To: design
From: engineering manager
Subject: kick-off, unmanned survey boat

Survey firms, water authorities and colleges ask us for a small battery boat that maps the depth of lakes, rivers and harbours where a crewed boat can't go. It runs planned lines and logs depth and position. It will sell from our catalogue at a middle price, so cost counts, but a lost boat costs the customer more. Plan for 150 a year.

What it must do:
- Survey for 3 hours at 1.5 to 2 m/s, and reach 3.5 m/s for short runs against a current.
- Turn on the spot between lines.
- Take position directly above the sounding. The antenna is a marine unit, 130 mm across and 70 high, with a 1"-14 UNS socket. The 200 kHz transducer has a 44 mm body and a 56 mm flange.
- Carry a customer's instrument of 5 kg, up to 110 x 200 x 75 mm, on four M5 screws at 75 x 100 mm, with 12 V at 0.75 A.
- Float, loaded, in 150 mm of water, and stand on a slipway without harm to the sounder or the drive.
- Stay afloat when holed, even with the whole hull flooded.
- Stop the drive at one push on board, while position and radio stay alive.

Handling:
- At most 1.2 m long and 620 mm wide, to lie in an estate car.
- At most 20 kg ready to survey, without the instrument. Two lifting handles, each good for 450 N upward.
- Battery changed on the bank without tools. A damaged drive unit changed without opening the hull.

Fresh and salt water, IP66.

We have turning, milling, sheet metal, welding, routing and printing in house. Our suppliers cast, mould, laminate, thermoform, extrude, forge, coat, and assemble circuit boards.

## Design

**What the brief adds up to**

I budget 15 kg for the boat, so about 20 kg loaded. A first count of the pieces comes nearer 17, so I size buoyancy for 22 kg. I allow a mean draw of 220 W on survey. Three hours is 660 Wh, and a 22.2 V, 30 Ah lithium-ion pack holds 666 Wh. At 4.2 kg it is the heaviest piece of the boat itself, so it goes low and amidships.

**Three hulls, because of the sounder and the mud**

Antenna and transducer must share one vertical line, and the transducer wants solid hull around it. A catamaran has open water there and would need a separate pod. A plain single hull has the place, but its thrusters must hang below the keel. A thruster with its 76 mm duct is 93 mm high from mounting face to lip, and bracket and guard add 20. Of the 150 mm of water that leaves 37 for the hull, and at 22 kg it would have to be a flat raft of 0.6 m², which drifts sideways off its line.

So I draw a narrow centre hull between two sponsons, with a flat wing at 113 mm above the ground. The thrusters hang from the wing at the after ends of the two tunnels. Two ABS runners under the keel and four guards under the thrusters take the ground. The transducer face stays 12 mm clear of it, and the duct lips 16 mm. The boat is 1,050 mm long and 556 wide.

**Thrusters with nothing to seal**

One propeller and a rudder can't turn a boat on the spot. Two propellers 252 mm apart can, and they need no steering gear. If one gives 40 N ahead and the other 40 N astern, the couple is 10 N m.

A motor inside the hull needs a shaft seal below the waterline. I put a potted motor in the water instead, with water-lubricated phenolic bushes. Magnet ring, stainless hub and propeller are joined directly, so drive torque never passes through the 5 mm shaft, which centres them and takes the thrust astern through a collar. Thrust ahead bears on the after bush: 40 N on about 125 mm² is 0.3 MPa.

I estimate 0.55 N m at 5,400 rpm and 4 m/s for that 40 N. It makes 0.55 x 565 rad/s = 311 W a side, against a motor rated at 0.6 N m. That margin is thin and rests on an estimate, so the torque has to be measured in the water before release; above 0.6 N m, the propeller needs less pitch or the boat a stronger motor. If it holds, no reducer is needed.

The nozzle is moulded in PA6-GF30, drafted along its axis, with one slide for its mounting bosses. Stator base, nose cone and the two hands of propeller are sintered in PA12, where arms, slots and blades need no tooling. The duct is open astern, so a propeller comes off with two screws.

Each thruster hangs on a 4 mm aluminium bracket with two welded guards, which a crossbar ties together under the duct. Three M5 screws go up through the wing into stainless plates shut in blind pockets of an ABS plate. Hull thickness may vary, and the screw holes still don't open into the boat. Each motor lead has a plug under the wing.

**Formed shells never quite match**

Hull, deck and hatch make 450 shells a year. Glass laminate would be stiff and tough, but each shell takes hand work and hours in a mould. I choose thermoformed ASA. The hull is formed over a plug, so its inside, where the frames bond, follows the tool. The deck is formed in a hollow tool, so its outside does. The hatch is formed over a plug to make its gasket face true.

Hull and deck errors add up wherever something joins both. At two such places, which must keep water out, I leave play. The deck comes down on a 1 mm bead of polyurethane on the fore bulkhead, whose edge a bonded flange widens to 13 mm. The sounder's well is an ABS tube standing on the keel. Its collar slides down until it meets the deck, with 3 mm of float over the tube and 1 mm of play all round.

The bulkhead makes the bow a room of its own, open only at two notches right under the deck for air and leads. Ten foam blocks guard against a fully flooded hull: two of 2.2 litres, two of 0.5, one of 1.0 and one of 2.2 on the wing, one of 1.7 and one of 0.7 in the keel of the bow room, and two of 0.45 in the sponsons, together 11.9 litres. They are closed-cell polyethylene of 35 kg/m³, which the welding solvent leaves alone.

**Sounder and mast**

A turned acetal housing, 128 mm across, stands on the collar and holds the sounder module. It is closed on the bench. Its four base screws are then driven through holes in the roof, which screw plugs shut on rubber washers. The mast foot stands over the plugs. The mast is 20 x 2 mm aluminium tube with the antenna's coax inside and a 1"-14 stud on top to fit its socket. The well's foot takes the 44 mm transducer in a 44.4 mm bore. The transducer's lead lies coiled in the well, so it can be plugged in with the housing held beside the boat.

**One hatch for everything**

The opening is 284 mm long and 150 to 172 wide. It passes the battery, 90 x 210 mm, and the instrument above it. Four captive knobs draw the hatch down on metal stops, which squeeze the 6 mm gasket to 4.2. Hard turning can't crush it.

The battery lies in a folded aluminium tray. Ledges on both sides hold the speed controllers and their 40 A fuses. Two 70 mm pillars and a cleat on the bulkhead carry the instrument's tray, which leaves 10 mm between a 75 mm instrument and the hatch. Aft of the battery a second folded carrier holds fuses, contactor, power board and electronics box.

Both motors at their 35 A peak draw 70 A, so the main fuse is 80 A. The contactor is in the motor branch only, with the stop switch in series with its coil. A push cuts both drives, and position and radio live on. The same loop's 12 V opens a gate on the power board, without which no pulse reaches either speed controller. The carrier is wired on the bench, and the boat's own leads plug in under the hatch. Only the main switch's two leads are bolted, to the main fuse and the contactor.

**Building and opening it**

Runners go under the keel. Drive plates, well, frames and foam go into the open hull, then the tray. The fitted deck is bonded on, the collar follows, and the bow room is tried with air. Thrusters, handles, transducer, housing, carrier and mast all go on after that, and come off again.

To change the battery, unscrew the sensor plug, undo four knobs and lift the hatch. Unplug the instrument, loosen two thumb screws, slide its tray 15 mm aft and lift it out. Then pull the battery plug and open two buckles.

**Check against the brief**

- Length and width: met, 1,050 and 556 mm against 1,200 and 620. With the antenna on, the boat is 730 mm high, which may not pass every tailgate. So the mast can travel separately, which leaves about 330 mm: the four roof holes have sealed plugs that stay in under its foot, and wedge-locking washers hold its screws without thread locker.
- Mass: 15 kg budgeted. The count gives 17.8 with all foam at a rough 150 kg/m³, and 16.5 with the blocks at their 35. Under 20 either way; to be weighed.
- Three hours: 666 Wh against 660. That leaves 1 %, so a cold or ageing pack will miss it; to be tested. If age leaves 80 % and frost 85 % of that, a new pack must hold 660 / 0.68 = 971 Wh. Its case has no room to grow, so it needs denser cells, 231 Wh/kg instead of 159 at the same 4.2 kg; a supplier has still to confirm them.
- 3.5 m/s: to be tested. Thrust is an estimate and hull drag is unknown.
- Turning on the spot: to be tested.
- Planned lines and logging: the control board has a processor and log memory, but the software isn't shown; it has to be proved on the water.
- Position above sounding: met when level, as both are on one line. At 5° of heel the antenna, 650 mm higher, stands 57 mm to the side; the attitude sensor in the housing gives the correction.
- Instrument: met for size, with 10 mm over it, for its four M5 screws at 75 x 100 mm, and for supply: its 0.75 A and the boat's own 0.9 A load a 2 A rail. Pillars and ledges have still to be worked out for 5 kg in waves and on the road.
- Depth of water: about 131 mm loaded, an estimate to be tested. The deck edge is then only 17 mm above water, so side decks will be wet.
- Standing on a slipway: met on flat ground. A stone over 12 mm high can reach the transducer. Two larch battens, 400 x 70 x 40 mm, are to come with the boat for stony ground, since deeper runners would use up the water to spare; they aren't in the model yet. One lies across under the runners, just aft of the sounder, and one under the guards; the transducer then stands 52 mm up. A guard alone is weak sideways. The crossbar under each duct makes a frame of the pair, which about halves the bending at the bracket; a hard knock is to be tested.
- Afloat when holed: with one room flooded, I estimate 30 litres of lift or more against 22 kg. The trim must still be worked out, to see whether the bulkhead's notches stay above water. With both flooded, the pieces and the 8.6 litres of foam on the wing displace about 21 litres against 22 kg loaded, which would leave the boat to the instrument's own case. A tenth in hand over 22 kg asks for 24.2 litres, so the sponsons and the keel of the bow room hold 3.3 litres more: 21 + 3.3 = 24.3, even with an instrument that fills with water. To be tested.
- Stop: met, unless the contactor welds shut; the processor watches the motor supply for that. The push also takes the pulses from both controllers, without the processor, and without pulses they should halt even then. That is to be tested with the contactor held shut, and release waits for it.
- Handles: 450 N at mid-span over 196 mm gives 22 N m, or 80 MPa in the 16 x 2 mm bar, below the 110 MPa at which 6061-T4 yields. Feet and deck are to be tested. There is 21 mm of finger room, too little for thick gloves. Taller feet must raise the bar; how far is to be tried with gloves.
- Battery without tools: met. Thruster from outside: met, by three screws and a plug under the wing.
- IP66: to be tested. With the mast off, the plugs keep the four roof holes shut.
- Salt water: to be tested. The magnet sleeves are 430 stainless, which can pit, so the thrusters should be rinsed, and a coating for the sleeves has to be chosen before release.
- Price: not costed; release needs a costing for 150 a year.

**Next: what the model that follows still lacks**

1. Taller handle feet, drawn and tested: release waits for them.
2. Pack with the denser cells: release waits for the supplier's word. One heavier than 4.2 kg needs more foam.
3. The two battens for stony ground.
4. A coating for the magnet sleeves: release waits for it.

design.py (build123d, millimetres) builds the pieces and their assembly, and ends with product, the parts list, where each made piece names the folder of its shop programs. Its other words: bodies: what moves as one, the first standing still; joins: how the copies of a body hold; joints: a tree, each at 0 in the pose drawn; holds_by: the pair that keeps a setting, or hand, or load; cables: drawn only; order: each copy with the way it comes from, and how far; show: about six seconds of the product at work; in_place: wound, tied or threaded where it sits; yearly: how many are made in a year; spec: the ratings, loads, sizes and flows of such a product; drives: what moves each axis; tools: tool points with their payload; balances: it walks, flies, swims or balances. Part 1 of 4:

FILE: design.py
"""Unmanned survey boat, 1050 x 556: trimaran hull, two ducted thrusters, echo sounder under a GNSS mast.

x is to port, y aft, z up from the ground that its runners and guards stand on; the antenna and the transducer share the line x = y = 0.
"""

import functools
import math

from build123d import *


SIDES = (1, -1)  # port, starboard
BOND = 0.1  # glue line
BEAD = 1  # bond line of polyurethane adhesive sealant, where the sizes of two formed shells add up
ON_FLOOR = (Align.CENTER, Align.CENTER, Align.MIN)
HANGING = (Align.CENTER, Align.CENTER, Align.MAX)
PITCH = {3: 0.5, 4: 0.7, 5: 0.8, 6: 1, 12: 1.5}
CLEAR = {3: 3.4, 4: 4.5, 5: 5.5, 6: 6.6}
SINK = 2.24  # a countersunk head over its thread

DECK_WALL, HATCH_WALL, HULL_WALL = 2.7, 3.6, 3.0
Z_SKIRT, Z_DECK, Z_FOOT, Z_SEAM = 137, 148, 158, 223
# A contour: its points from the stem to the port quarter, the stern on the centre line, the radius of the quarters
RIM = ([(0, -280), (100, -243), (190, -148), (247, 0), (278, 260), (268, 500), (236, 722)], 770, 48)
COVE = ([(0, -262), (78, -226), (150, -132), (198, 8), (221, 260), (222, 480), (214, 662)], 696, 34)
FOOT = ([(0, -232), (56, -203), (124, -116), (170, 16), (196, 260), (200, 470), (199, 634)], 664, 18)
SHOULDER = ([(0, -140), (36, -118), (82, -56), (114, 60), (132, 260), (139, 430), (143, 574)], 598, 14)
FOREDECK = [(-285, 146), (-64, 201), (130, 229)]  # y, z on the centre line
FOREDECK_CROWN = (200, 14)  # half width, drop
RIM_R, COVE_R, SHOULDER_R, BLEND_R = 7, 14, 7, 5
Z_SEAT, SEAT_R = 201, 65  # the flat under the housing
SCOOP_TIP, SCOOP_END, SCOOP_R, SCOOP_RAKE = (88, -72, 195), (95, 86, 205), 12, 20
LAMP_D, LAMP_HOLE_D, LAMP_RISE = 8, 8.2, 10
# A hatch outline: fore corner and fore centre, after corner and after centre, corner radius
HATCH_FOOT = ((123, 112, 93), (139, 512, 516), 18)
HATCH_TOP = ((92, 130, 111), (110, 498, 502), 16)
COAMING_TOP = ((89, 138, 121), (106, 487, 490), 16)
HATCH_GAP, HATCH_R = 0.5, 6
KNOBS = [(s * x, y) for x, y in ((53, 140), (72, 468)) for s in SIDES]
Z_COAMING, OPENING, OPENING_Y, OPENING_R = 249, (150, 172, 284), 308, 20  # the opening: width fore and aft, length
GASKET_T, GASKET_SQUEEZED, GASKET_W, GASKET_GAP = 6, 4.2, 10, 1
Z_HATCH = Z_COAMING + GASKET_SQUEEZED + HATCH_WALL
RIB, RIB_X = (250, 30, 6), 66  # two ribs keep the hatch flat on its gasket
NUT_FLANGE_D, NUT_FLANGE_T, NUT_SPIGOT_D = 20, 2, 14  # blind nuts
NUT_HOLE_D = NUT_SPIGOT_D + 2 * BOND
KNOB_STUD, KNOB_PLAIN, KNOB_GROOVE, KNOB_CLIP = 18, 11, (4, 0.74), (9, 0.7)  # a DIN 6799 clip in the stud's groove keeps each knob in the hatch
NUT_RECESS = (10, 7.5)  # takes that clip
FOAM_T, FOAM_SQUEEZED, PAD_T, PAD_SQUEEZED = 3, 2.1, 1.5, 1.2  # foam seals and rubber washers

# Bottom: a centre hull on two runners, and two sponsons under a flat wing
Z_BOTTOM, Z_WING, Z_LOFT, Z_SPONSON = 12, 113, 120, 60
FLANGE_IN, FLANGE_W, WING_IN = 8, 9, 31
Z_FLANGE = Z_DECK - DECK_WALL - BOND
Z_KEEL, Z_PLATE = Z_BOTTOM + HULL_WALL + BOND, Z_WING + HULL_WALL + BOND  # what is bonded on the keel, and on the wings
KEEL = ([(0, -170), (34, -148), (62, -70), (66, 60), (56, 260), (50, 470), (46, 680)], 680, 24)
CENTRE = ([(0, -242), (58, -206), (120, -90), (130, 70), (108, 260), (85, 470), (76, 718)], 718, 30)
SPONSON_X, SPONSON_TOP, SPONSON_SOLE = 196, (170, 580, 56), (250, 548, 32)  # from y, to y, width
RUNNER_Y, RUNNER_T, RUNNER_RAMP = (-80, 480), 6, 24
DRAIN_Z, DRAIN_D, DRAIN_THREAD, BOW_DRAIN_Z = 39, 12, 16, 80
DRAIN_FLANGE, DRAIN_SPIGOT = (28, 2.5), (20, 14)  # of each drain's socket: diameter, length
PROBE, PROBE_Y = (20, 30, 10), (630, 100)  # a leak probe in each room

# Frames
FRAME_T, FORE_FRAME_Y, AFT_FRAME_Y = 3, 153, 600
Z_FRAME_TOP, Z_FRAME_STEP, Z_FRAME_SIDE = (z - DECK_WALL - BEAD for z in (Z_COAMING, Z_SEAM, Z_DECK))
FORE_FRAME = [(51, Z_KEEL), (58, 17), (63.5, 22), (85, 60), (116, Z_PLATE), (235, Z_PLATE), (239.5, 119), (251.5, Z_FRAME_SIDE), (216, Z_FRAME_SIDE), (187.5, 155),
              (123, Z_FRAME_STEP), (116, Z_FRAME_STEP), (88, Z_FRAME_TOP)]
FRAME_FLANGE_W, FRAME_FLANGE_T = 10, 10
PIP_W, PIPS = 24, [(s * x, z) for x, z in ((36, Z_FRAME_TOP), (236, Z_FRAME_SIDE)) for s in SIDES]  # low pips keep the bead from being squeezed out; filed to fit at a dry run
AFT_FRAME = [(34, Z_KEEL), (42, 19), (47, 27), (71, Z_PLATE), (112, Z_PLATE), (112, 128), (140, 128), (140, Z_PLATE), (218, Z_PLATE), (223, 120), (235, Z_FLANGE),
             (215, Z_FLANGE), (197, 155), (182, 172), (158, 190)]
AFT_WINDOW, WINDOW_R, LIMBER_D = (90, 84, 130), 30, 24  # width, height, z
SIDE_WINDOW, SIDE_WINDOW_AT = (100, 38), (110, 157)
BREATHER_X, BREATHER_D = 74, 9
STRINGER_X, STRINGER_T, Z_TRAY, Z_CARRIER, STRINGER_STEP_Y = 29, 10, 44, 74, 406
STRINGER_Y, STRINGER_TAB, TAB_PLAY = (FORE_FRAME_Y + FRAME_T / 2 + BOND, AFT_FRAME_Y - FRAME_T / 2 - BOND), (12, 32), 0.1  # the tab: height, z
SIDE_FOAM, SIDE_FOAM_Y = [(84, 0), (232, 0), (232, 26), (200, 26), (122, 102), (84, 102)], (205, 432)  # it leaves the bulkhead's seam open to the hatch
QUARTER_FOAM, QUARTER_FOAM_Y = [(148, 0), (216, 0), (216, 26), (200, 26), (148, 78)], (436, 594)
BOW_FOAM, BOW_FOAM_H = [(-92, -176), (92, -176), (152, -58), (-152, -58)], 34
FORE_FOAM, FORE_FOAM_Y = [(-168, 0), (168, 0), (168, 30), (124, 78), (-124, 78), (-168, 30)], (52, 144)
STEM_FOAM, STEM_FOAM_Y = [(-31, 0), (31, 0), (43, 10), (92, 98), (-92, 98), (-43, 10)], (-124, -72)  # on the keel, like the next
WELL_FOAM, WELL_FOAM_Y = [(-46, 0), (46, 0), (57, 10), (108, 98), (-108, 98), (-57, 10)], (-70, 126)
WELL_FOAM_CUT = (100, 70)  # diameter round the well, width of the way aft from it
SPONSON_FOAM, SPONSON_FOAM_Y = [(190, -53), (202, -53), (209, -46), (218, -2), (174, -2), (183, -46)], (264, 534)  # heights from the wing's inside

# Handles
HANDLE_X, HANDLE_Y, HANDLE_BOLTS, Z_HANDLE = 239, 282, 196, 180
BAR_D, BAR_WALL, BAR_TOP, BAR_R, BAR_ANGLE, BAR_END = 16, 2, 76, 48, 25, 22
GRIP_D, FOOT_T, FOOT_W, FOOT_WALL, SOCKET_D = 22, 4, 32, 3.2, 23
BACKING, WASHER_T = (24, HANDLE_BOLTS + 24, 4), 1.6

# Sounder well
WELL_D, WELL_WALL, Z_WELL_FOOT, Z_WELL, WELL_PILOT_D = 90, 2.5, 35, (21, 184), 49
DUCER_D, DUCER_H, DUCER_FLANGE_D, DUCER_FLANGE_T, DUCER_BOOT = 44, 44, 56, 5, 14
CLAMP_D, CLAMP_H, CLAMP_SCREW_R, CLAMP_THREAD = 74, 10, 32.5, 11.5
COLLAR_D, COLLAR_T, COLLAR_BODY_D, COLLAR_BODY_H, COLLAR_SLEEVE_D, COLLAR_H, WELL_MOUTH_D = 117.6, 3, 100, 13, 96, 32, 76
COLLAR_FLOAT, COLLAR_PLAY = 3, 1  # the collar finds the deck: room over the tube's end, and all round in the deck's hole
BASE_SCREW_R, BASE_SCREW_PHASE, COLLAR_INSERT = 44, 22.5, (6, 12.5)

# Sounder housing, mast and antenna
HOUSING_D, Z_HOUSING_TOP, HOUSING_R = 128, 316, 12
HOUSING_GAP = 0.5  # its skirt stays clear of the deck
BASE_D, BASE_STEP, BASE_NECK_D, BASE_H, BASE_WEB, BASE_HOLE_D = 117.8, 23, 113.8, 32, 7, 20  # heights from the deck
BASE_GROOVE = (110, 25.6, 3.4)  # root, lower edge, width
BASE_REBATE = (108, 2)  # root and height, for the O-ring on the collar
HOUSING_H, HOUSING_BORE, HOUSING_ROOM, HOUSING_ROOF = Z_HOUSING_TOP - Z_SEAT, 118, 114, 13
RING_SCREWS, RING_SCREW_H, RING_THREAD, GLAND_H, GLAND_SEAT = 8, 18, 12, 91, (20, 1)
ACCESS_D, ACCESS_SEAT = 10, (14.4, 4.5)  # holes over the base's screws, tapped M10 x 1 so that the 8.5 heads pass, and the seats of their plugs
ROOF_PLUG = (14, 3, 8)  # collar's diameter and height, thread's length
SOUNDER, SOUNDER_HOLES, SOUNDER_LEG, SOUNDER_SOCKET = (66, 52, 24), (56, 42), 10, (10, 24)
FLANGE_D, FLANGE_T, FLANGE_SCREW_R, BOSS_D, BOSS_FROM, BOSS_H, BOSS_R = 106, 7, 46, 38, 15, 31, 4
FLANGE_LAND_D, PILOT_D, PILOT_H, PILOT_RECESS, MAST_INSERT = 78, 30, 10, 10.5, (6, 11)
MAST_WASHER = (5.4, 9, 2)  # bore, outside, height of the pair
MAST_D, MAST_WALL, Z_MAST, LEAD_D, Z_LEAD = 20, 2, (309, 624), 8, 337
Z_CONE, CONE_NECK_D, CONE_NECK_H, CONE_D, CONE_H, CONE_SCREW_H = 589, 29, 34, 45, 73, (9, 25)
STUD_D, STUD_PITCH, STUD_H, STUD_BORE = 25.4, 25.4 / 14, 18, 17  # 1"-14 UNS marine antenna mount, round a TNC socket
TNC_D, TNC_PLUG_D, TNC_PITCH = 11.1, 15, 25.4 / 28  # 7/16-28 UNEF
ANTENNA_D, ANTENNA_BORE, Z_ANTENNA = 130, 23, Z_CONE + CONE_H

# Radio box and switches on the after end of the trunk
RADIO, RADIO_Y, RADIO_WALL, RADIO_HOLES, RADIO_STOP_D = (88, 60, 49), 551, 3, (70, 42), 10
STEM_X, STEM_ANGLE, STEM_AT, STEM_D, STEM_WALL = 28, 38, (-20, 36), 12, 5  # on the box's sloping face: y, z
PLUG_LONG, LEAD_PITCH = 92, 7  # its two leads leave side by side
Z_FITTING = Z_SEAM + PAD_SQUEEZED  # each stands on a seal
STOP_AT, STOP_D, STOP_TRAVEL = (120, 552), 16, 3
MAIN_AT, MAIN_D, VENT_AT, VENT_D, RADIO_PORT_D = (-108, 552), 22, (76, 556), 12, 20
MAIN_BODY, MAIN_STUDS, Z_MAIN = (44, 36), 24, Z_SEAM - DECK_WALL - PAD_SQUEEZED  # it hangs under the deck

# Thrusters, each along its own z from the nozzle's inlet, with y up
THRUSTER_X, THRUSTER_Y, THRUSTER_Z = 126, 590, 61
NOZZLE_LONG, PAD_H, PAD_HOLES, PAD_Z, PAD_INSERT = 60, 48, 19, 32, (5, 7.5)
DUCT_INSIDE, DUCT_OUTSIDE = [(42, 0), (38.4, 13), (38, 50), (38.2, NOZZLE_LONG)], [(45, 0), (42.6, 15), (41.8, 50), (40.4, NOZZLE_LONG)]  # radius, z
POD_R, POD_Z, ARM_SCREW_Z, ARM_FOOT_W, ARM_FOOT_R, ARM_FOOT_Z = 21, (-4, 9), 8, 10, (36.5, 39.7), (3, 13)
ARM_PHASE = 45  # the lead leaves upward, between two arms
TUBE_D, TUBE_END, BUSH_D, BUSH_FLANGE_D, BUSH_FLANGE_T, BUSH_LONG, BUSH_PRESS = 11.5, 33, 8, 15, 2.5, 10, 0.08
WATER_GROOVE, BORE_GROOVE_D, BORE_GROOVE_X = (1.5, 0.8), 1.5, 2.3  # in the bush's flange (width, depth), and along its bore
NOSE_LONG, NOSE_SCREW_X, NOSE_SEAT, LEAD_Y, MOTOR_LEAD_D = 34, 14, 4, 13, 10
SHAFT_D, SHAFT_Z, END_PLAY, SHAFT_PLAY, PRESS = 5, (-15.5, 43.5), 0.3, 0.1, 0.04
STOP_COLLAR_D, STOP_COLLAR_H, SHAFT_GROOVE = 14, 7, (4.4, 4)
Z_STOP_COLLAR = POD_Z[0] - BUSH_FLANGE_T - END_PLAY
Z_SET_SCREW = Z_STOP_COLLAR - STOP_COLLAR_H / 2
STATOR_D, STATOR_BORE, STATOR_Z, MAGNET_BORE, SLEEVE_BORE, ROTOR_D, ROTOR_Z = 30, 12, (11, 31), 30.8, 34.4, 37, (11, 38.5)
HUB_Z, HUB_SCREW_R, FLUSH_D = (TUBE_END + BUSH_FLANGE_T + END_PLAY, SHAFT_Z[1]), 10, 5
PROP_R, PROP_PITCH, BLADES, BLADE_Z, BLADE_EDGE, CUP_END, CUP_PLAY = 37.2, 82, 3, 28, 0.5, 3, 0.3
SPINNER_Z, SPINNER_LONG = 52, 23  # the hub stays full almost to the outlet, so that the jet keeps its speed
BLADE = [(17, 25, 3.6), (24, 30, 3.0), (31, 31, 2.4), (38.5, 24, 1.8)]  # radius, chord, thickness
# The bracket carries the thruster, and two guards are welded under it; y as in the boat
BRACKET_T, BRACKET_W, BRACKET_EARS, BRACKET_Y, BRACKET_SCREW_Y = 4, 38, 68, (442, 682), (461, 520, 670)
GUARD_T, GUARD_X, GUARD_BAR, GUARD_POST, GUARD_TAB, SHOE_Y, SHOE_H = 4, 26, (448, 474), (566, 584), 10, (572, 652), 18
CROSSBAR_Y, CROSSBAR_Z = (590, 634), 6
DRIVE_SOCKET_Y, DRIVE_SOCKET_D, DRIVE_FLANGE, DRIVE_SOCKET_H, DRIVE_PLUG_D, DRIVE_PLUG_H = 550, 20, (26, 2), 26, 14, (12, 5)  # the plug: in and out of its socket
PLATE_W, PLATE_PAD, PLATE_T = 22, (36, 42), 10
DRIVE_NUT, DRIVE_NUT_R, POCKET_PLAY, POCKET_DEEP = (14, 20, 5), 3, 0.5, 7

# Tray and electrics
TRAY_W, TRAY_Y, TRAY_T, TRAY_R, TRAY_H, LIP_H = 116, (158, 402), 2, 2, 52, 16
LEDGE_X, LEDGE_Y, WALL_WINDOW, WALL_WINDOWS_Y, WALL_WINDOW_H = 77, (216, 400), (64, 22), (262, 342), 26
ESC, ESC_X, ESC_Y, ESC_HOLES, ESC_SOCKET_Y, ESC_PLUG = (30, 62, 22), 67.5, 262, 72, 23, (20, 12, 14)
BRANCH_FUSE, BRANCH_FUSE_Y, BRANCH_FUSE_HOLES = (18, 40, 40), 346, 52
CARRIER_Y, CARRIER_SCREW_Y, TONGUE, TONGUE_PLAY, CARRIER_WINDOW = (412, 597), 418, (56, 8), 0.5, (44, 88, 10)
SHELF_X, SHELF_Y, SHELF_H, SHELF_SOCKET_X, SHELF_PORTS = 33, (395, 453), 36, 43, {"Payload": 405, "Deck": 424, "Probe": 443}  # y of each socket
BATTERY, BATTERY_Y, MAT_T, STRAP_Y, STRAP_W, STRAP_T, BUCKLE = (90, 210, 110), 283, 2, (203, 363), 25, 1.5, (30, 29, 4)
BATTERY_SOCKET, BATTERY_SOCKET_H, BATTERY_PLUG, PLUG_NOSE = (32, 16, 16), 70, (28, 14, 24), 10
TRAY_WINDOW = (44, 120, 20)
LIFT_LOOP = (110, 3)  # the pack's handle as it lies folded: length, height
PAYLOAD_Y, PAYLOAD_HOLES, PAYLOAD_WINDOW, PAYLOAD_LEAD_IN = (156, 384), (75, 100), (56, 170, 14), 3
EAR_X, EAR_Y, EAR_RELIEF, PAYLOAD_SLIDE = (30, 78), (386, 402), 52, 15
PILLAR_X, PILLAR_Y, PILLAR_H, THUMB_HEAD = 69, 392, 70, (16, 20)
CLEAT_T, CLEAT_RIM, CLEAT_PLAY = 10, 10, 1
CHOCK, CHOCK_EAR, CHOCK_PLAY, CHOCK_SCREW = (106, 14, 12), 18, 0.5, 113  # the screws lie so far from the battery's middle
TRAY_SCREW_Y, TRAY_HOLE_D = (BATTERY_Y - CHOCK_SCREW, BATTERY_Y + CHOCK_SCREW), 4
Z_TRAY_FLOOR, Z_LEDGE, Z_FLOOR, Z_SHELF = Z_TRAY + TRAY_T, Z_TRAY + TRAY_H, Z_CARRIER + TRAY_T, Z_CARRIER + SHELF_H
Z_BATTERY, Z_PAYLOAD = Z_TRAY_FLOOR + MAT_T, Z_LEDGE + PILLAR_H
FUSE, FUSE_X, CONTACTOR, CONTACTOR_X, GEAR_Y, GEAR_HOLES, GEAR_STUDS = (24, 44, 20), -18, (32, 44, 38), 15, 446, 54, 26
TERMINAL, BOOT_WALL, BOOT_SPOUT, BOOT_WAY = (9, 10), 1.5, 14, (12, 7.4)  # a stud with its lug and nut; the boot's way for the leads
FEED_FUSE, FEED_FUSE_AT, FEED_FUSE_HOLES = (14, 22, 18), (-44, 447), 32
BOARD_T, BOARD_R = 1.6, 3
POWER_BOARD, POWER_HOLES, POWER_Y, POWER_LIFT = (84, 114), (74, 104), 537, 6
SPACERS, SPACER_H, SEAL_WASHER_T = (94, 100), 60, 0.8
BOX, BOX_Y, BOX_WALL, BOX_R, LID_HOLES, LID_T, BOX_SOCKET_H = (124, 136, 42), 527, 2.5, 8, (112, 124), 5, 24
Z_BOX, BOSS_LIFT, BOX_CORNER, LID_STOP_D = Z_FLOOR + SPACER_H, 9, 18, 8
BOX_PORTS = {"Link": -35, "Radio": -14, "Sounder": 7, "GNSS": 28}  # x of each socket
PANEL_HOLE_D, STRAIGHT_PLUG, ANGLED_PLUG = 12.4, 40, (23, 26)  # M12: the lengths of the plugs
CONTROL_BOARD, CONTROL_HOLES, CONTROL_Y = (80, 66), (72, 58), -26
RECEIVER, RECEIVER_HOLES, RECEIVER_Y = (71, 46), (65, 40), 38


def turned(angle):
    return math.cos(math.radians(angle)), math.sin(math.radians(angle))


def corners(size, y=0):
    """Four points, so far apart across and along."""
    return [(a * size[0] / 2, y + b * size[1] / 2) for b in (-1, 1) for a in SIDES]


def circle(radius, count, start=0):
    return [tuple(radius * v for v in turned(start + 360 * k / count)) for k in range(count)]


def facing(at, way):
    """A place whose z points that way."""
    return Location(Plane(at, z_dir=way))


def radial(radius, z, count, start=0):
    return [facing((x, y, z), (x, y, 0)) for x, y in circle(radius, count, start)]


def edges_at(part, z):
    return part.edges().filter_by(lambda e: abs(e.bounding_box().min.Z - z) < 0.01 and abs(e.bounding_box().max.Z - z) < 0.01)


def half_section(*points):
    """The section of a round piece, from (diameter, z); a third number chamfers that corner, or rounds it if negative."""
    with BuildSketch() as section:
        Polygon(*[(p[0] / 2, p[1]) for p in points], align=None)
        for d, z, size in (p for p in points if len(p) > 2):
            corner = section.vertices().sort_by_distance((d / 2, z, 0))[0]
            chamfer(corner, size) if size > 0 else fillet(corner, -size)
    return Plane.XZ * section.sketch


def drill_depth(thread, depth, runout=4):
    return depth + runout * PITCH[thread]


class TappedHole(BasePartObject):
    """A blind metric thread down from the place, with the tap drill's hole and point beyond it."""

    def __init__(self, thread, depth, runout=4):
        core, floor = thread - PITCH[thread], -drill_depth(thread, depth, runout)
        outline = Wire.make_polygon([(0, 0, 0.5), (thread / 2, 0, 0.5), (thread / 2, 0, -depth), (core / 2, 0, -depth), (core / 2, 0, floor), (0, 0, floor - 0.3 * core)])
        super().__init__(Solid.revolve(Face(outline), 360, Axis.Z), mode=Mode.SUBTRACT)


# ---------------------------------------------------------------- shells


def contour(shape, z, inset=0):
    """A closed outline at height z, drawn in by inset."""
    side, stern, corner = shape
    points = [Vector(-x, y) for x, y in side[:0:-1]] + [Vector(x, y) for x, y in side]
    line = Edge.make_spline(points)
    inward = [Vector(0, 0, 1).cross(line.tangent_at(p)) for p in points]
    across = Vector(2 * (side[-1][1] - stern), -side[-1][0]).normalized()  # inward from the stern at the port quarter
    mitre = (inward[-1] + across) / (1 + inward[-1].dot(across))
    inward[0], inward[-1] = Vector(-mitre.X, mitre.Y), mitre
    points = [p + way * inset for p, way in zip(points, inward)]
    with BuildSketch() as plan:
        with BuildLine():
            Spline(points)
            if stern == side[-1][1]:
                Line(points[-1], points[0])
            else:
                ThreePointArc(points[-1], (0, stern - inset), points[0])
        make_face()
        fillet(plan.vertices(), corner - inset)
    return Plane.XY.offset(z) * plan.sketch


def hatch_outline(shape, z, inset=0):
    (xf, yf, fore), (xa, ya, aft), corner = shape
    with BuildSketch() as plan:
        with BuildLine():
            front = ThreePointArc((-xf, yf), (0, fore), (xf, yf))
            back = ThreePointArc((xa, ya), (0, aft), (-xa, ya))
            Line(front @ 1, back @ 0)
            Line(back @ 1, front @ 0)
        make_face()
        fillet(plan.vertices(), corner)
        if inset:
            offset(amount=-inset)
    return Plane.XY.offset(z) * plan.sketch


def scoop_end(side, wall=0):
    """The raked after wall of a scoop; z points forward, and the origin is the lamp's centre."""
    x, y, z = SCOOP_END
    c, s = turned(SCOOP_RAKE)
    return Plane((side * x, y + LAMP_RISE * s, z + LAMP_RISE * c), x_dir=(1, 0, 0), z_dir=(0, -c, s)).offset(-wall)


def scoop(side, wall):
    tip, end = (Vector(side * x, y, z) for x, y, z in (SCOOP_TIP, SCOOP_END))
    c, s = turned(52)
    r = SCOOP_R + wall
    with BuildPart() as trough:
        with BuildSketch(Plane(tip, x_dir=(end - tip).cross(Vector(0, 0, 1)), z_dir=tip - end).offset(30)):
            with BuildLine():
                bed = ThreePointArc((-r * s, SCOOP_R - r * c), (0, -wall), (r * s, SCOOP_R - r * c))
                Polyline(bed @ 1, bed @ 1 + (30 * c, 30 * s), bed @ 0 + (-30 * c, 30 * s), bed @ 0)
            make_face()
        extrude(amount=-(end - tip).length - 60)
        split(bisect_by=scoop_end(side, wall))
        end_wall = trough.faces().sort_by(Axis.Y)[-1]
        fillet(end_wall.edges().sort_by(Axis.Z)[:-1], 3 + wall)
    return trough.part


def foredeck_sky(wall):
    """What lies above the crowned foredeck."""
    arc = Edge.make_three_point_arc(*[(0, y, z) for y, z in FOREDECK])
    (half, drop), top = FOREDECK_CROWN, arc.radius - wall
    with BuildPart() as sky:
        with BuildSketch(Plane(arc.arc_center, x_dir=(1, 0, 0), z_dir=(0, -1, 0))):
            with BuildLine():
                crown = ThreePointArc((-half, top - drop), (0, top), (half, top - drop))
                Polyline(crown @ 1, (half, top + 90), (-half, top + 90), crown @ 0)
            make_face()
        revolve(axis=Axis(arc.arc_center, (1, 0, 0)), revolution_arc=25)
    return sky.part


@functools.cache
def deck_body(wall=0):
    """The deck as a solid, before its skirt is trimmed; with a wall, the room under it. Each contour moves in and down as its slopes ask."""
    with BuildPart() as trunk:
        loft([contour(COVE, Z_DECK - wall, 0.2 * wall), contour(FOOT, Z_FOOT - 0.84 * wall, 0.59 * wall), contour(SHOULDER, Z_SEAM - wall, 0.42 * wall)], ruled=True)
        fillet(edges_at(trunk, Z_FOOT - 0.84 * wall), COVE_R + wall)
        add(foredeck_sky(wall), mode=Mode.SUBTRACT)
        fillet(trunk.edges().filter_by(lambda e: min((e @ 0).Z, (e @ 1).Z) > Z_SEAM - wall - 0.01), SHOULDER_R - wall)
        # The housing's recess and the scoops, with blended rims, then the flat seat
        recess = Pos(0, 0, Z_SEAT - wall - 12) * Cone(SEAT_R + 0.52 * wall - 8.4, SEAT_R + 0.52 * wall + 21, 42, rotation=(0, 0, -90), align=ON_FLOOR, mode=Mode.PRIVATE)
        for hollow in (recess, *(scoop(side, wall) for side in SIDES)):
            add(hollow, mode=Mode.SUBTRACT)
            fillet(trunk.edges(Select.NEW), BLEND_R - wall)
        with Locations((0, 0, Z_SEAT - wall)):
            Cone(SEAT_R + 38 - 0.2 * wall, SEAT_R + 2 - 0.2 * wall, 13, align=HANGING)
    with BuildPart() as coaming:
        loft([hatch_outline(HATCH_FOOT, Z_SEAM - wall, 7 + 0.5 * wall), hatch_outline(COAMING_TOP, Z_COAMING - wall, 0.5 * wall)], ruled=True)
        fillet(edges_at(coaming, Z_COAMING - wall), 7 - wall)
    with BuildPart() as body:
        loft([contour(RIM, Z_SKIRT - 5.5, wall - 0.4), contour(RIM, Z_DECK - wall, 0.8 + 0.93 * wall)], ruled=True)
        fillet(edges_at(body, Z_DECK - wall), RIM_R - wall)
        add([trunk.part, coaming.part])
        for z, radius in ((Z_DECK, COVE_R), (Z_SEAM, BLEND_R)):
            flat = body.faces().filter_by(Plane.XY).filter_by_position(Axis.Z, z - wall - 0.01, z - wall + 0.01)[0]
            fillet(flat.inner_wires()[0].edges(), radius + wall)
    return body.part


def opening_corners(out=0):
    """Of the hatch opening, or of an outline so far outside it: x, y from its middle, radius. It widens aft with the coaming."""
    fore, aft, long = (size / 2 + out for size in OPENING)
    return [(x, y, OPENING_R + out) for x, y in ((aft, long), (-aft, long), (-fore, -long), (fore, -long))]


def opening(out=0):
    with BuildSketch() as plan:
        Polygon(*[corner[:2] for corner in opening_corners(out)], align=None)
        fillet(plan.vertices(), OPENING_R + out)
    return plan.sketch


BASE_SCREWS = circle(BASE_SCREW_R, 4, BASE_SCREW_PHASE)
HANDLE_HOLES = corners((2 * HANDLE_X, HANDLE_BOLTS), HANDLE_Y)
# Upright holes of the deck: diameter, height of the face, places
DECK_HOLES = [
    (NUT_HOLE_D, Z_DECK, HANDLE_HOLES),
    (CLEAR[4], Z_SEAM, corners(RADIO_HOLES, RADIO_Y)),
    (NUT_HOLE_D, Z_COAMING, KNOBS),
    (RADIO_PORT_D, Z_SEAM, [(0, RADIO_Y)]),
    (STOP_D + 0.5, Z_SEAM, [STOP_AT]),
    (MAIN_D + 0.5, Z_SEAM, [MAIN_AT]),
    (VENT_D + 0.5, Z_SEAM, [VENT_AT]),
    (COLLAR_BODY_D + 2 * COLLAR_PLAY, Z_SEAT, [(0, 0)]),
]


def make_deck():
    with BuildPart() as deck:
        add(deck_body())
        split(bisect_by=Plane.XY.offset(Z_SKIRT))
        add(deck_body(DECK_WALL), mode=Mode.SUBTRACT)
        with BuildSketch(Plane.XY.offset(Z_COAMING)):
            with Locations((0, OPENING_Y)):
                add(opening())
        for d, z, places in DECK_HOLES:
            with BuildSketch(Plane.XY.offset(z)), Locations(places):
                Circle(d / 2)
        extrude(amount=DECK_WALL + 0.5, both=True, mode=Mode.SUBTRACT)
        with Locations([scoop_end(side).location for side in SIDES]):
            Hole(LAMP_HOLE_D / 2, DECK_WALL + 0.5)
    return deck.part


@functools.cache
def hatch_body(wall=0):
    with BuildPart() as body:
        loft([hatch_outline(HATCH_FOOT, Z_SEAM - 6, 1.2 * wall - 4), hatch_outline(HATCH_TOP, Z_HATCH - wall, 0.55 * wall)], ruled=True)
        fillet(edges_at(body, Z_HATCH - wall), HATCH_R - wall)
    return body.part


def make_hatch():
    with BuildPart() as hatch:
        add(hatch_body())
        add(hatch_body(HATCH_WALL), mode=Mode.SUBTRACT)
        split(bisect_by=Plane.XY.offset(Z_SEAM + HATCH_GAP))
        with Locations(KNOBS):
            Hole(CLEAR[6] / 2, 2 * Z_HATCH)
    return hatch.part


def sponson_outline(shape, z, inset):
    fore, aft, width = shape
    with BuildSketch(Plane.XY.offset(z)) as plan:
        with Locations((0, (fore + aft) / 2)):
            SlotOverall(aft - fore - 2 * inset, width - 2 * inset, rotation=90)
    return plan.sketch


@functools.cache
def hull_body(wall=0):
    """The hull as a solid up to its flange; with a wall, the room in it."""
    with BuildPart() as centre:
        loft([contour(KEEL, Z_BOTTOM + 0.58 * wall, 0.85 * wall), contour(CENTRE, Z_LOFT + 0.58 * wall, 0.85 * wall)], ruled=True)
        if wall:
            split(bisect_by=Plane.XY.offset(Z_BOTTOM + wall))
        fillet(edges_at(centre, Z_BOTTOM + wall), 18 - wall)
    with BuildPart() as sponson:
        loft([sponson_outline(SPONSON_SOLE, Z_SPONSON + 0.62 * wall, 0.9 * wall), sponson_outline(SPONSON_TOP, Z_LOFT + 0.62 * wall, 0.9 * wall)], ruled=True)
        if wall:
            split(bisect_by=Plane.XY.offset(Z_SPONSON + wall))
        fillet(edges_at(sponson, Z_SPONSON + wall), 11 - wall)
    with BuildPart() as body:
        loft([contour(RIM, Z_WING + wall, WING_IN + 0.62 * wall), contour(RIM, Z_FLANGE - HULL_WALL + wall, FLANGE_IN + FLANGE_W + 0.62 * wall)], ruled=True)
        fillet(edges_at(body, Z_WING + wall), 10 - wall)
        add(centre.part)
        with Locations([(side * SPONSON_X, 0) for side in SIDES]):
            add(sponson.part)
    return body.part


DRIVE_SOCKET_HOLE_D = DRIVE_SOCKET_D + 0.5
# Holes in each wing, on the thruster's centre line: diameter, y
WING_HOLES = [(CLEAR[5], y) for y in BRACKET_SCREW_Y] + [(DRIVE_SOCKET_HOLE_D, DRIVE_SOCKET_Y)]
DUCER_HOLE_D, DRAIN_HOLE_D = WELL_PILOT_D + 0.3, DRAIN_SPIGOT[0] + 2 * BOND
HULL_HOLES = [(d, side * THRUSTER_X, y) for side in SIDES for d, y in WING_HOLES]
TRANSOM_RAKE = (CENTRE[1] - KEEL[1]) / (Z_LOFT - Z_BOTTOM)
TRANSOM = Plane((0, KEEL[1] + TRANSOM_RAKE * (DRAIN_Z - Z_BOTTOM), DRAIN_Z), x_dir=(1, 0, 0), z_dir=(0, 1, -TRANSOM_RAKE))


def make_hull():
    with BuildPart() as hull:
        extrude(contour(RIM, Z_FLANGE, FLANGE_IN), HULL_WALL, dir=(0, 0, -1))
        add(hull_body())
        add(hull_body(HULL_WALL), mode=Mode.SUBTRACT)
        Hole(DUCER_HOLE_D / 2, Z_BOTTOM + 2 * HULL_WALL)
        with BuildSketch(Plane.XY.offset(Z_WING)):
            for d, x, y in HULL_HOLES:
                with Locations((x, y)):
                    Circle(d / 2)
        extrude(amount=2 * HULL_WALL, both=True, mode=Mode.SUBTRACT)
        with Locations(TRANSOM.location):
            Hole(DRAIN_HOLE_D / 2, 2 * HULL_WALL)
    return hull.part


def make_runner():
    """Takes the ground under each stringer, and keeps the transducer's face off it. Lies flat: x runs aft, y up."""
    fore, aft = RUNNER_Y
    with BuildPart() as runner:
        with BuildSketch():
            Polygon((fore, Z_BOTTOM - BOND), (fore, Z_BOTTOM - 2), (fore + RUNNER_RAMP, 0), (aft - RUNNER_RAMP, 0), (aft, Z_BOTTOM - 2), (aft, Z_BOTTOM - BOND), align=None)
        extrude(amount=RUNNER_T)
    return runner.part


def make_hatch_gasket():
    with BuildPart() as gasket:
        with BuildSketch():
            add(opening(GASKET_GAP + GASKET_W))
            add(opening(GASKET_GAP), mode=Mode.SUBTRACT)
        extrude(amount=GASKET_T)
    return gasket.part


def make_hatch_rib():
    """Lies flat, with its bonded edge along x."""
    long, high, thick = RIB
    with BuildPart() as rib:
        with BuildSketch() as side:
            Rectangle(long, high, align=(Align.CENTER, Align.MAX))
            chamfer(side.vertices().group_by(Axis.Y)[0], 15)
        extrude(amount=thick)
    return rib.part


# Blind nuts: thread and its depth, the spigot's diameter and length, the body's diameter, the whole length
HANDLE_NUT = (6, 12, NUT_SPIGOT_D, DECK_WALL + BACKING[2] + 2 * BOND, 12, 19)
HATCH_NUT = (6, 16, NUT_SPIGOT_D, BOND + DECK_WALL + GASKET_SQUEEZED, 12, 23)


def blind_nut(thread, depth, spigot, rise, body, long):
    """Bonded in from inside, so that no screw opens the boat; what it holds is drawn down on its spigot."""
    under = -rise - NUT_FLANGE_T
    with BuildPart() as nut:
        revolve(half_section((0, 0), (spigot, 0, 0.3), (spigot, -rise), (NUT_FLANGE_D, -rise), (NUT_FLANGE_D, under), (body, under), (body, -long, 0.5), (0, -long)), Axis.Z)
        TappedHole(thread, depth)
    return nut.part


def make_blind_nut():
    return blind_nut(*HANDLE_NUT)


def make_hatch_nut():
    with BuildPart() as nut:
        add(blind_nut(*HATCH_NUT))
        Hole(NUT_RECESS[0] / 2, NUT_RECESS[1])
    return nut.part


def make_knob():
    """Captive: undone, it rises until its clip meets the hatch, and the hatch is lifted by it."""
    root, wide = KNOB_GROOVE
    with BuildPart() as knob:
        revolve(half_section((0, -KNOB_STUD), (6, -KNOB_STUD, 0.5), (6, -KNOB_PLAIN), (root, -KNOB_PLAIN), (root, wide - KNOB_PLAIN), (6, wide - KNOB_PLAIN), (6, 0),
                             (19, 0), (18, 5), (15, 13, -3), (0, 13)), Axis.Z)
        with BuildSketch(Plane.XZ) as wings:
            Polygon((-9, 3), (9, 3), (15, 9), (15, 17), (8, 16), (0, 12), (-8, 16), (-15, 17), (-15, 9), align=None)
            fillet(wings.vertices(), 2.5)
        extrude(amount=2.5, both=True)
    return knob.part


# ---------------------------------------------------------------- frames


def frame_outline(half):
    with BuildSketch() as outline:
        Polygon(*half, *[(-x, z) for x, z in half[::-1]], align=None)
    return outline.sketch


def bulkhead(half):
    """The outline with two slots, in which the stringers' tabs locate it."""
    high, z = STRINGER_TAB
    with BuildSketch() as frame:
        add(frame_outline(half))
        with Locations([(side * STRINGER_X, z) for side in SIDES]):
            Rectangle(STRINGER_T + 2 * TAB_PLAY, high + 2 * TAB_PLAY, mode=Mode.SUBTRACT)
    return frame.sketch


def finish_top(outline):
    """An outline of the fore frame, with the pips and the two notches of its upper edge."""
    with BuildSketch() as frame:
        add(outline)
        with Locations(PIPS):
            Rectangle(PIP_W, 2 * (BEAD - BOND))
        with Locations([(side * BREATHER_X, Z_FRAME_TOP) for side in SIDES]):
            Circle(BREATHER_D / 2, mode=Mode.SUBTRACT)
    return frame.sketch


def make_fore_bulkhead():
    """It makes the bow a watertight room, which has its own drain; leads and air pass by two notches at the very top. Both its sides are filleted to the open hull."""
    with BuildPart() as frame:
        with BuildSketch():
            add(finish_top(bulkhead(FORE_FRAME)))
            with Locations((0, BOW_DRAIN_Z)):
                Circle(DRAIN_HOLE_D / 2, mode=Mode.SUBTRACT)
        extrude(amount=FRAME_T)
    return frame.part


def make_bulkhead_flange():
    """Widens the fore bulkhead's upper edge to a land of 13. The deck is lowered into a bead on it, and the seam is then filleted through the hatch."""
    outline = frame_outline(FORE_FRAME)
    with BuildPart() as flange:
        with BuildSketch():
            add(finish_top(outline))
            offset(outline, -FRAME_FLANGE_W, kind=Kind.INTERSECTION, mode=Mode.SUBTRACT)
            Rectangle(4 * HANDLE_X, Z_FRAME_SIDE - FRAME_FLANGE_W + 1, align=(Align.CENTER, Align.MIN), mode=Mode.SUBTRACT)
        extrude(amount=FRAME_FLANGE_T)
    return flange.part


def make_drain_socket():
    """Solvent-welded to the wall by its flange and spigot. It has both the plug's thread and its seat, so tightening doesn't pull on the weld. Its origin is under the flange."""
    (flange, thick), (spigot, long) = DRAIN_FLANGE, DRAIN_SPIGOT
    with BuildPart() as socket:
        revolve(half_section((DRAIN_D, -long), (spigot, -long, 0.7), (spigot, 0), (flange, 0), (flange, thick, 0.7), (DRAIN_D, thick)), Axis.Z)
    return socket.part


def make_aft_bulkhead():
    """Its slot holds down the carrier's tongue."""
    width, height, z = AFT_WINDOW
    with BuildPart() as frame:
        with BuildSketch():
            add(bulkhead(AFT_FRAME))
            with Locations((0, z)):
                RectangleRounded(width, height, WINDOW_R, mode=Mode.SUBTRACT)
            with Locations([(side * SIDE_WINDOW_AT[0], SIDE_WINDOW_AT[1]) for side in SIDES]):
                SlotOverall(*SIDE_WINDOW, mode=Mode.SUBTRACT)
            with Locations((0, Z_KEEL)):
                Circle(LIMBER_D / 2, mode=Mode.SUBTRACT)
            with Locations((0, Z_CARRIER + TRAY_T / 2)):
                SlotCenterToCenter(TONGUE[0], TRAY_T + 2 * TONGUE_PLAY, mode=Mode.SUBTRACT)
        extrude(amount=FRAME_T)
    return frame.part


PILOT_HOLE_D, PILOT_DEEP = 2.8, 14
# Holes in the top edge, two for the tray's screws and one for the carrier's insert: place, diameter, depth
STRINGER_HOLES = [(facing((y, z, STRINGER_T / 2), (0, 1, 0)), d, deep)
                  for y, z, d, deep in [*((y, Z_TRAY, PILOT_HOLE_D, PILOT_DEEP) for y in TRAY_SCREW_Y), (CARRIER_SCREW_Y, Z_CARRIER, 5, 10)]]


def make_stringer():
    """Low under the battery and high under the carrier. Lies flat: x runs aft, y up."""
    (fore, aft), (high, z) = STRINGER_Y, STRINGER_TAB
    with BuildPart() as stringer:
        with BuildSketch():
            Polygon((fore, Z_KEEL), (aft, Z_KEEL), (aft, Z_CARRIER), (STRINGER_STEP_Y, Z_CARRIER), (STRINGER_STEP_Y, Z_TRAY), (fore, Z_TRAY), align=None)
            with Locations((FORE_FRAME_Y + BOND, z), (AFT_FRAME_Y - BOND, z)):
                Rectangle(FRAME_T, high)
            with Locations(((STRINGER_STEP_Y + aft) / 2, (Z_KEEL + Z_CARRIER) / 2)), GridLocations(86, 1, 2, 1):
                SlotOverall(74, 36, mode=Mode.SUBTRACT)
            with Locations((BATTERY_Y, Z_KEEL)):
                SlotOverall(110, 28, mode=Mode.SUBTRACT)  # the bilge drains through
            with Locations([(y, Z_TRAY) for y in STRAP_Y]):
                Rectangle(STRAP_W + 5, 8, mode=Mode.SUBTRACT)
        extrude(amount=STRINGER_T)
        for place, d, deep in STRINGER_HOLES:
            with Locations(place):
                Hole(d / 2, deep)
    return stringer.part


def foam_block(outline, long):
    with BuildPart() as foam:
        with BuildSketch():
            Polygon(*outline, align=None)
        extrude(amount=long)
    return foam.part


def make_side_foam():
    return foam_block(SIDE_FOAM, SIDE_FOAM_Y[1] - SIDE_FOAM_Y[0])


def make_quarter_foam():
    return foam_block(QUARTER_FOAM, QUARTER_FOAM_Y[1] - QUARTER_FOAM_Y[0])


def make_fore_foam():
    return foam_block(FORE_FOAM, FORE_FOAM_Y[1] - FORE_FOAM_Y[0])


def make_bow_foam():
    return foam_block(BOW_FOAM, BOW_FOAM_H)


def make_stem_foam():
    return foam_block(STEM_FOAM, STEM_FOAM_Y[1] - STEM_FOAM_Y[0])


def make_well_foam():
    """A horseshoe round the sounder's well, open aft for the leak probe and its lead."""
    (fore, aft), (hole, gap) = WELL_FOAM_Y, WELL_FOAM_CUT
    with BuildPart() as foam:
        add(foam_block(WELL_FOAM, aft - fore))
        Box(gap, 2 * Z_WING, aft, align=ON_FLOOR, mode=Mode.SUBTRACT)
        with Locations((0, 0, aft)):
            Cylinder(hole / 2, 2 * Z_WING, rotation=(90, 0, 0), mode=Mode.SUBTRACT)
    return foam.part


def make_sponson_foam():
    return foam_block(SPONSON_FOAM, SPONSON_FOAM_Y[1] - SPONSON_FOAM_Y[0])


# ---------------------------------------------------------------- handles

BAR_WAY = Vector(0, *turned(BAR_ANGLE))  # from the fore foot up into the arch
BAR_KNEE = Vector(0, -BAR_TOP / 2 - BAR_R * BAR_WAY.Z, BAR_R * (BAR_WAY.Y - 1))  # where the fore bend begins, from the middle of the top
BAR_START = BAR_KNEE - BAR_WAY * BAR_END


def handle_line(ends):
    """The bar's centre line: a straight top, level over the whole hand, two bends, and perhaps the ends that lie in the feet."""
    with BuildLine() as line:
        top = Line((0, -BAR_TOP / 2, 0), (0, BAR_TOP / 2, 0))
        for way in SIDES:
            knee = TangentArc(top @ (way < 0), (0, way * BAR_KNEE.Y, BAR_KNEE.Z), tangent=(0, -way, 0))
            if ends:
                Line(knee @ 1, (0, way * BAR_START.Y, BAR_START.Z))
    return line.wire()


def make_handle_bar():
    with BuildPart() as bar:
        with BuildSketch(Plane(BAR_START, z_dir=BAR_WAY)):
            Circle(BAR_D / 2)
            Circle(BAR_D / 2 - BAR_WALL, mode=Mode.SUBTRACT)
        sweep(path=handle_line(ends=True))
    return bar.part


def make_grip():
    with BuildPart() as grip:
        with BuildSketch(Plane(BAR_KNEE, z_dir=BAR_WAY)):
            Circle(GRIP_D / 2)
            Circle(BAR_D / 2, mode=Mode.SUBTRACT)
        sweep(path=handle_line(ends=False))
        fillet([end.outer_wire().edge() for end in grip.faces().filter_by(GeomType.PLANE)], 1.5)
    return grip.part


SOCKET_DEEP = BAR_END - 1
FOOT_MOUTH = Plane(BAR_START + BAR_WAY * SOCKET_DEEP + (0, HANDLE_BOLTS / 2, Z_HANDLE - Z_DECK), x_dir=(-1, 0, 0), z_dir=BAR_WAY)
FOOT_RIDGE = Plane(FOOT_MOUTH.origin, x_dir=(1, 0, 0), z_dir=FOOT_MOUTH.y_dir)  # through the socket's axis


def foot_body(wall=0):
    with BuildPart() as body:
        with BuildSketch(), Locations((0, 39)):
            RectangleRounded(SOCKET_D + 1.4 - 2 * wall, 60 - 2 * wall, 11.5 - wall)
        extrude(amount=44, taper=2)
        split(bisect_by=FOOT_RIDGE.offset(SOCKET_D / 2 - wall), keep=Keep.BOTTOM)
        split(bisect_by=FOOT_MOUTH, keep=Keep.BOTTOM)
        ridge = body.faces().sort_by(Axis((0, 0, 0), FOOT_RIDGE.z_dir))[-1]
        fillet(ridge.edges().sort_by(Axis.Y)[:-1], 9.5 - wall)
    return body.part


def foot_pocket():
    """What is cored out from below: the nose, and the wedge under the socket."""
    drafted = Plane(FOOT_MOUTH.origin, z_dir=(0, *turned(BAR_ANGLE + 1.5)))
    with BuildPart() as socket:
        with BuildSketch(FOOT_MOUTH):
            Circle(BAR_D / 2 + FOOT_WALL)
            Rectangle(2 * SOCKET_D, SOCKET_D, align=(Align.CENTER, Align.MIN))
        extrude(amount=-2 * SOCKET_DEEP)
        split(bisect_by=drafted.offset(-SOCKET_DEEP - FOOT_WALL))
    with BuildPart() as pocket:
        add(foot_body(FOOT_WALL))
        split(bisect_by=drafted.offset(-FOOT_WALL), keep=Keep.BOTTOM)
        add(socket.part, mode=Mode.SUBTRACT)
    return pocket.part


def foot_moulding():
    with BuildPart() as foot:
        add(foot_body())
        with BuildPart() as plate:
            with BuildSketch(), Locations((0, 28)):
                RectangleRounded(FOOT_W, 80, 14)
            extrude(amount=FOOT_T, taper=2)
            fillet(edges_at(plate, FOOT_T), 1.5)
        split(bisect_by=FOOT_MOUTH, keep=Keep.BOTTOM)
        add(foot_pocket(), mode=Mode.SUBTRACT)
        with Locations(FOOT_MOUTH.location):
            Cone(BAR_D / 2 + BOND, BAR_D / 2 + 0.3, SOCKET_DEEP + BOND, align=HANGING, mode=Mode.SUBTRACT)
            CounterSinkHole(BAR_D / 2, BAR_D / 2 + 0.8, 1, 90)
    return foot.part


def make_handle_foot():
    """Its origin is the bolt, on the deck."""
    with BuildPart() as foot:
        add(foot_moulding())
        Hole(CLEAR[6] / 2, FOOT_T)
    return foot.part


def make_handle_backing():
    with BuildPart() as plate:
        with BuildSketch():
            SlotOverall(BACKING[1], BACKING[0], rotation=90)
            with GridLocations(1, HANDLE_BOLTS, 1, 2):
                Circle(NUT_HOLE_D / 2 + 0.15, mode=Mode.SUBTRACT)
        extrude(amount=BACKING[2])
    return plate.part


# ---------------------------------------------------------------- sounder well, housing and mast

DUCER_BORE, DUCER_GLAND, WELL_SPIGOT_D = DUCER_D + 0.4, (51, 1.9), WELL_D - 2 * WELL_WALL - 0.3


def make_well_foot():
    """Drawn at its height in the boat; its pilot fills the hull's hole, and the transducer's O-ring lies in the counterbore."""
    floor = Z_WELL_FOOT - DUCER_GLAND[1]
    with BuildPart() as foot:
        revolve(half_section((DUCER_BORE, Z_BOTTOM), (WELL_PILOT_D, Z_BOTTOM, 0.7), (WELL_PILOT_D, Z_KEEL), (WELL_D, Z_KEEL), (WELL_D, Z_WELL[0]), (WELL_SPIGOT_D, Z_WELL[0]),
                             (WELL_SPIGOT_D, Z_WELL_FOOT, 1), (DUCER_GLAND[0], Z_WELL_FOOT), (DUCER_GLAND[0], floor), (DUCER_BORE, floor)), Axis.Z)
        with Locations((0, 0, Z_WELL_FOOT)), PolarLocations(CLAMP_SCREW_R, 4):
            TappedHole(4, CLAMP_THREAD)
    return foot.part


def make_well_tube():
    with BuildPart() as tube:
        with BuildSketch():
            Circle(WELL_D / 2)
            Circle(WELL_D / 2 - WELL_WALL, mode=Mode.SUBTRACT)
        extrude(amount=Z_WELL[1] - Z_WELL[0])
    return tube.part


def make_transducer():
    with BuildPart() as ducer:
        seat = Z_WELL_FOOT - Z_BOTTOM
        top = seat + DUCER_FLANGE_T
        revolve(half_section((0, 0), (DUCER_D, 0, 1), (DUCER_D, seat), (DUCER_FLANGE_D, seat), (DUCER_FLANGE_D, top), (DUCER_D, top),
                             (DUCER_D, DUCER_H, -4), (12, DUCER_H), (9, DUCER_H + DUCER_BOOT), (0, DUCER_H + DUCER_BOOT)), Axis.Z)
    return ducer.part


CLAMP_RECESS = (DUCER_FLANGE_D + 0.6, DUCER_FLANGE_T)


def make_clamp_ring():
    with BuildPart() as ring:
        revolve(half_section((CLAMP_RECESS[0], 0, 0.5), (CLAMP_D, 0, 0.5), (CLAMP_D, CLAMP_H), (DUCER_D + 1, CLAMP_H), (DUCER_D + 1, CLAMP_RECESS[1]), CLAMP_RECESS), Axis.Z)
        with PolarLocations(CLAMP_SCREW_R, 4):
            Hole(CLEAR[4] / 2)
    return ring.part


COLLAR_BORE, COLLAR_STEP, Z_COLLAR = WELL_D + 0.3, Z_WELL[1] + COLLAR_FLOAT - Z_SEAT, BOND + COLLAR_T


def make_well_collar():
    """Slides down over the tube until its flange lies on the bonded deck; the flange is the housing's pilot. Heights from the deck."""
    with BuildPart() as collar:
        revolve(half_section((WELL_MOUTH_D, Z_COLLAR, 0.5), (WELL_MOUTH_D, COLLAR_STEP), (COLLAR_BORE, COLLAR_STEP), (COLLAR_BORE, -COLLAR_H, 1), (COLLAR_SLEEVE_D, -COLLAR_H),
                             (COLLAR_SLEEVE_D, -COLLAR_BODY_H), (COLLAR_BODY_D, -COLLAR_BODY_H, 1), (COLLAR_BODY_D, BOND), (COLLAR_D, BOND), (COLLAR_D, Z_COLLAR, 0.7)), Axis.Z)
        with Locations([(x, y, Z_COLLAR) for x, y in BASE_SCREWS]):
            Hole(COLLAR_INSERT[0] / 2, COLLAR_INSERT[1])
    return collar.part

def make_housing_base():
    """The housing's O-ring lies on a neck, so that it passes the ring of screw holes untouched. Heights from the deck."""
    root, low, wide = BASE_GROOVE
    rebate = Z_COLLAR + BASE_REBATE[1]
    with BuildPart() as base:
        revolve(half_section((WELL_MOUTH_D, Z_COLLAR, 0.5), (BASE_REBATE[0], Z_COLLAR), (BASE_REBATE[0], rebate), (BASE_D, rebate), (BASE_D, BASE_STEP, 0.4), (BASE_NECK_D, BASE_STEP),
                             (BASE_NECK_D, low), (root, low), (root, low + wide), (BASE_NECK_D, low + wide), (BASE_NECK_D, BASE_H, 1),
                             (BASE_HOLE_D, BASE_H), (BASE_HOLE_D, BASE_H - BASE_WEB), (WELL_MOUTH_D, BASE_H - BASE_WEB)), Axis.Z)
        with Locations(radial(BASE_D / 2, RING_SCREW_H, RING_SCREWS)):
            TappedHole(4, RING_THREAD)
        with Locations(BASE_SCREWS):
            Hole(CLEAR[5] / 2, BASE_H)
        with Locations([(x, y, BASE_H) for x, y in corners(SOUNDER_HOLES)]):
            Hole(3 / 2, BASE_WEB)
    return base.part


GLAND_PLACE = radial(HOUSING_D / 2 - GLAND_SEAT[1], GLAND_H, 1, 90)[0]


def make_housing():
    """It is closed on the bench. The base's screws are then driven through four holes in the roof, which are then plugged under the mast's foot."""
    roof, pilot = HOUSING_H - HOUSING_ROOF, HOUSING_H - PILOT_RECESS
    with BuildPart() as housing:
        revolve(half_section((HOUSING_BORE, HOUSING_GAP, 1), (HOUSING_D, HOUSING_GAP, 0.5), (HOUSING_D, HOUSING_H, -HOUSING_R), (PILOT_D, HOUSING_H, 1), (PILOT_D, pilot),
                             (0, pilot), (0, roof), (HOUSING_ROOM, roof), (HOUSING_ROOM, BASE_STEP, 1), (HOUSING_BORE, BASE_STEP)), Axis.Z)
        with Locations(radial(HOUSING_D / 2, RING_SCREW_H, RING_SCREWS)):
            CounterSinkHole(CLEAR[4] / 2, SINK * 4 / 2, 6, 90)
        with Locations((0, 0, HOUSING_H)):
            with PolarLocations(FLANGE_SCREW_R, 4, 45):
                Hole(MAST_INSERT[0] / 2, MAST_INSERT[1])
            with Locations(BASE_SCREWS):
                CounterBoreHole(ACCESS_D / 2, ACCESS_SEAT[0] / 2, ACCESS_SEAT[1], HOUSING_ROOF)
        with Locations(GLAND_PLACE):
            Hole(12 / 2, 10)
            Cylinder(GLAND_SEAT[0] / 2, 2 * GLAND_SEAT[1], align=ON_FLOOR, mode=Mode.SUBTRACT)  # a flat for the gland's washer
    return housing.part


def make_roof_plug():
    """Stays in when the mast is taken off; its collar lies just under the mast's foot."""
    wide, high, long = ROOF_PLUG
    with BuildPart() as plug:
        revolve(half_section((0, -long), (ACCESS_D, -long, 0.7), (ACCESS_D, 0), (wide, 0), (wide, high, 0.5), (0, high)), Axis.Z)
        with BuildSketch(Plane.XY.offset(high)):
            RegularPolygon(5 / 2, 6, major_radius=False)
        extrude(amount=-5, mode=Mode.SUBTRACT)
    return plug.part


MAST_BORE, MAST_FLOOR, MAST_HOLE_D = MAST_D + 0.2, Z_MAST[0] - Z_HOUSING_TOP, LEAD_D + 1


def make_mast_foot():
    pilot = PILOT_D - 0.2
    with BuildPart() as foot:
        revolve(half_section((0, -PILOT_H), (pilot, -PILOT_H, 1), (pilot, 0), (FLANGE_D, 0), (FLANGE_D, FLANGE_T, -2), (FLANGE_LAND_D, FLANGE_T),
                             (BOSS_D, BOSS_FROM), (BOSS_D, BOSS_H, -BOSS_R), (MAST_BORE, BOSS_H, 0.5), (MAST_BORE, MAST_FLOOR), (0, MAST_FLOOR)), Axis.Z)
        with PolarLocations(FLANGE_SCREW_R, 4, 45):
            Hole(CLEAR[5] / 2)
        with Locations(radial(BOSS_D / 2, Z_LEAD - Z_HOUSING_TOP, 1, 90)):
            Cylinder(LEAD_D / 2, BOSS_D / 2, align=HANGING, mode=Mode.SUBTRACT)
    return foot.part


def make_mast():
    with BuildPart() as mast:
        with BuildSketch():
            Circle(MAST_D / 2)
            Circle(MAST_D / 2 - MAST_WALL, mode=Mode.SUBTRACT)
        extrude(amount=Z_MAST[1] - Z_MAST[0])
        with Locations(radial(MAST_D / 2, Z_LEAD - Z_MAST[0], 1, 90)):
            Hole(MAST_HOLE_D / 2, MAST_D / 2)
    return mast.part


CONE_SOCKET, STUD_RELIEF = Z_MAST[1] - Z_CONE, (22.6, 4)
CONE_SCREWS = [radial(CONE_NECK_D / 2, z, 1, 90)[0] for z in CONE_SCREW_H]


def make_cone():
    """It turns on the mast until its two set screws are tight, so it is screwed into the antenna while antenna and coax stand still."""
    relief, wide = STUD_RELIEF
    with BuildPart() as cone:
        revolve(half_section((MAST_BORE, 0, 0.5), (CONE_NECK_D, 0, 0.5), (CONE_NECK_D, CONE_NECK_H), (CONE_D, CONE_H), (relief, CONE_H), (relief, CONE_H + wide),
                             (STUD_D, CONE_H + wide), (STUD_D, CONE_H + STUD_H, 1.5), (STUD_BORE, CONE_H + STUD_H), (STUD_BORE, CONE_SOCKET), (MAST_BORE, CONE_SOCKET)), Axis.Z)
        with Locations(CONE_SCREWS):
            Hole(4 / 2, CONE_NECK_D / 2)
    return cone.part


TNC_LONG, TNC_PLUG_LONG = 10, 30


def make_antenna_base():
    socket = ANTENNA_BORE - TNC_LONG
    with BuildPart() as base:
        revolve(half_section((STUD_D, 0), (50, 0), (96, 3, -4), (104, 9), (ANTENNA_D, 11, -2), (ANTENNA_D, 16), (40, 16), (40, 27), (0, 27),
                             (0, socket), (TNC_D, socket), (TNC_D, ANTENNA_BORE), (STUD_D, ANTENNA_BORE)), Axis.Z)
    return base.part


def make_coax_plug():
    """A TNC plug; its origin is the end of the socket that it screws on."""
    return round_unit((TNC_D, -7), (TNC_PLUG_D, -7, 0.5), (TNC_PLUG_D, 8), (10, 10), (8, TNC_PLUG_LONG), (0, TNC_PLUG_LONG), (0, 0), (TNC_D, 0))


MAST_SOCKET_H = 13


def make_mast_socket():
    return round_unit((0, -8), (LEAD_D, -8), (LEAD_D, 0), (12, 0), (12, 3), (TNC_D, 3), (TNC_D, MAST_SOCKET_H), (0, MAST_SOCKET_H))
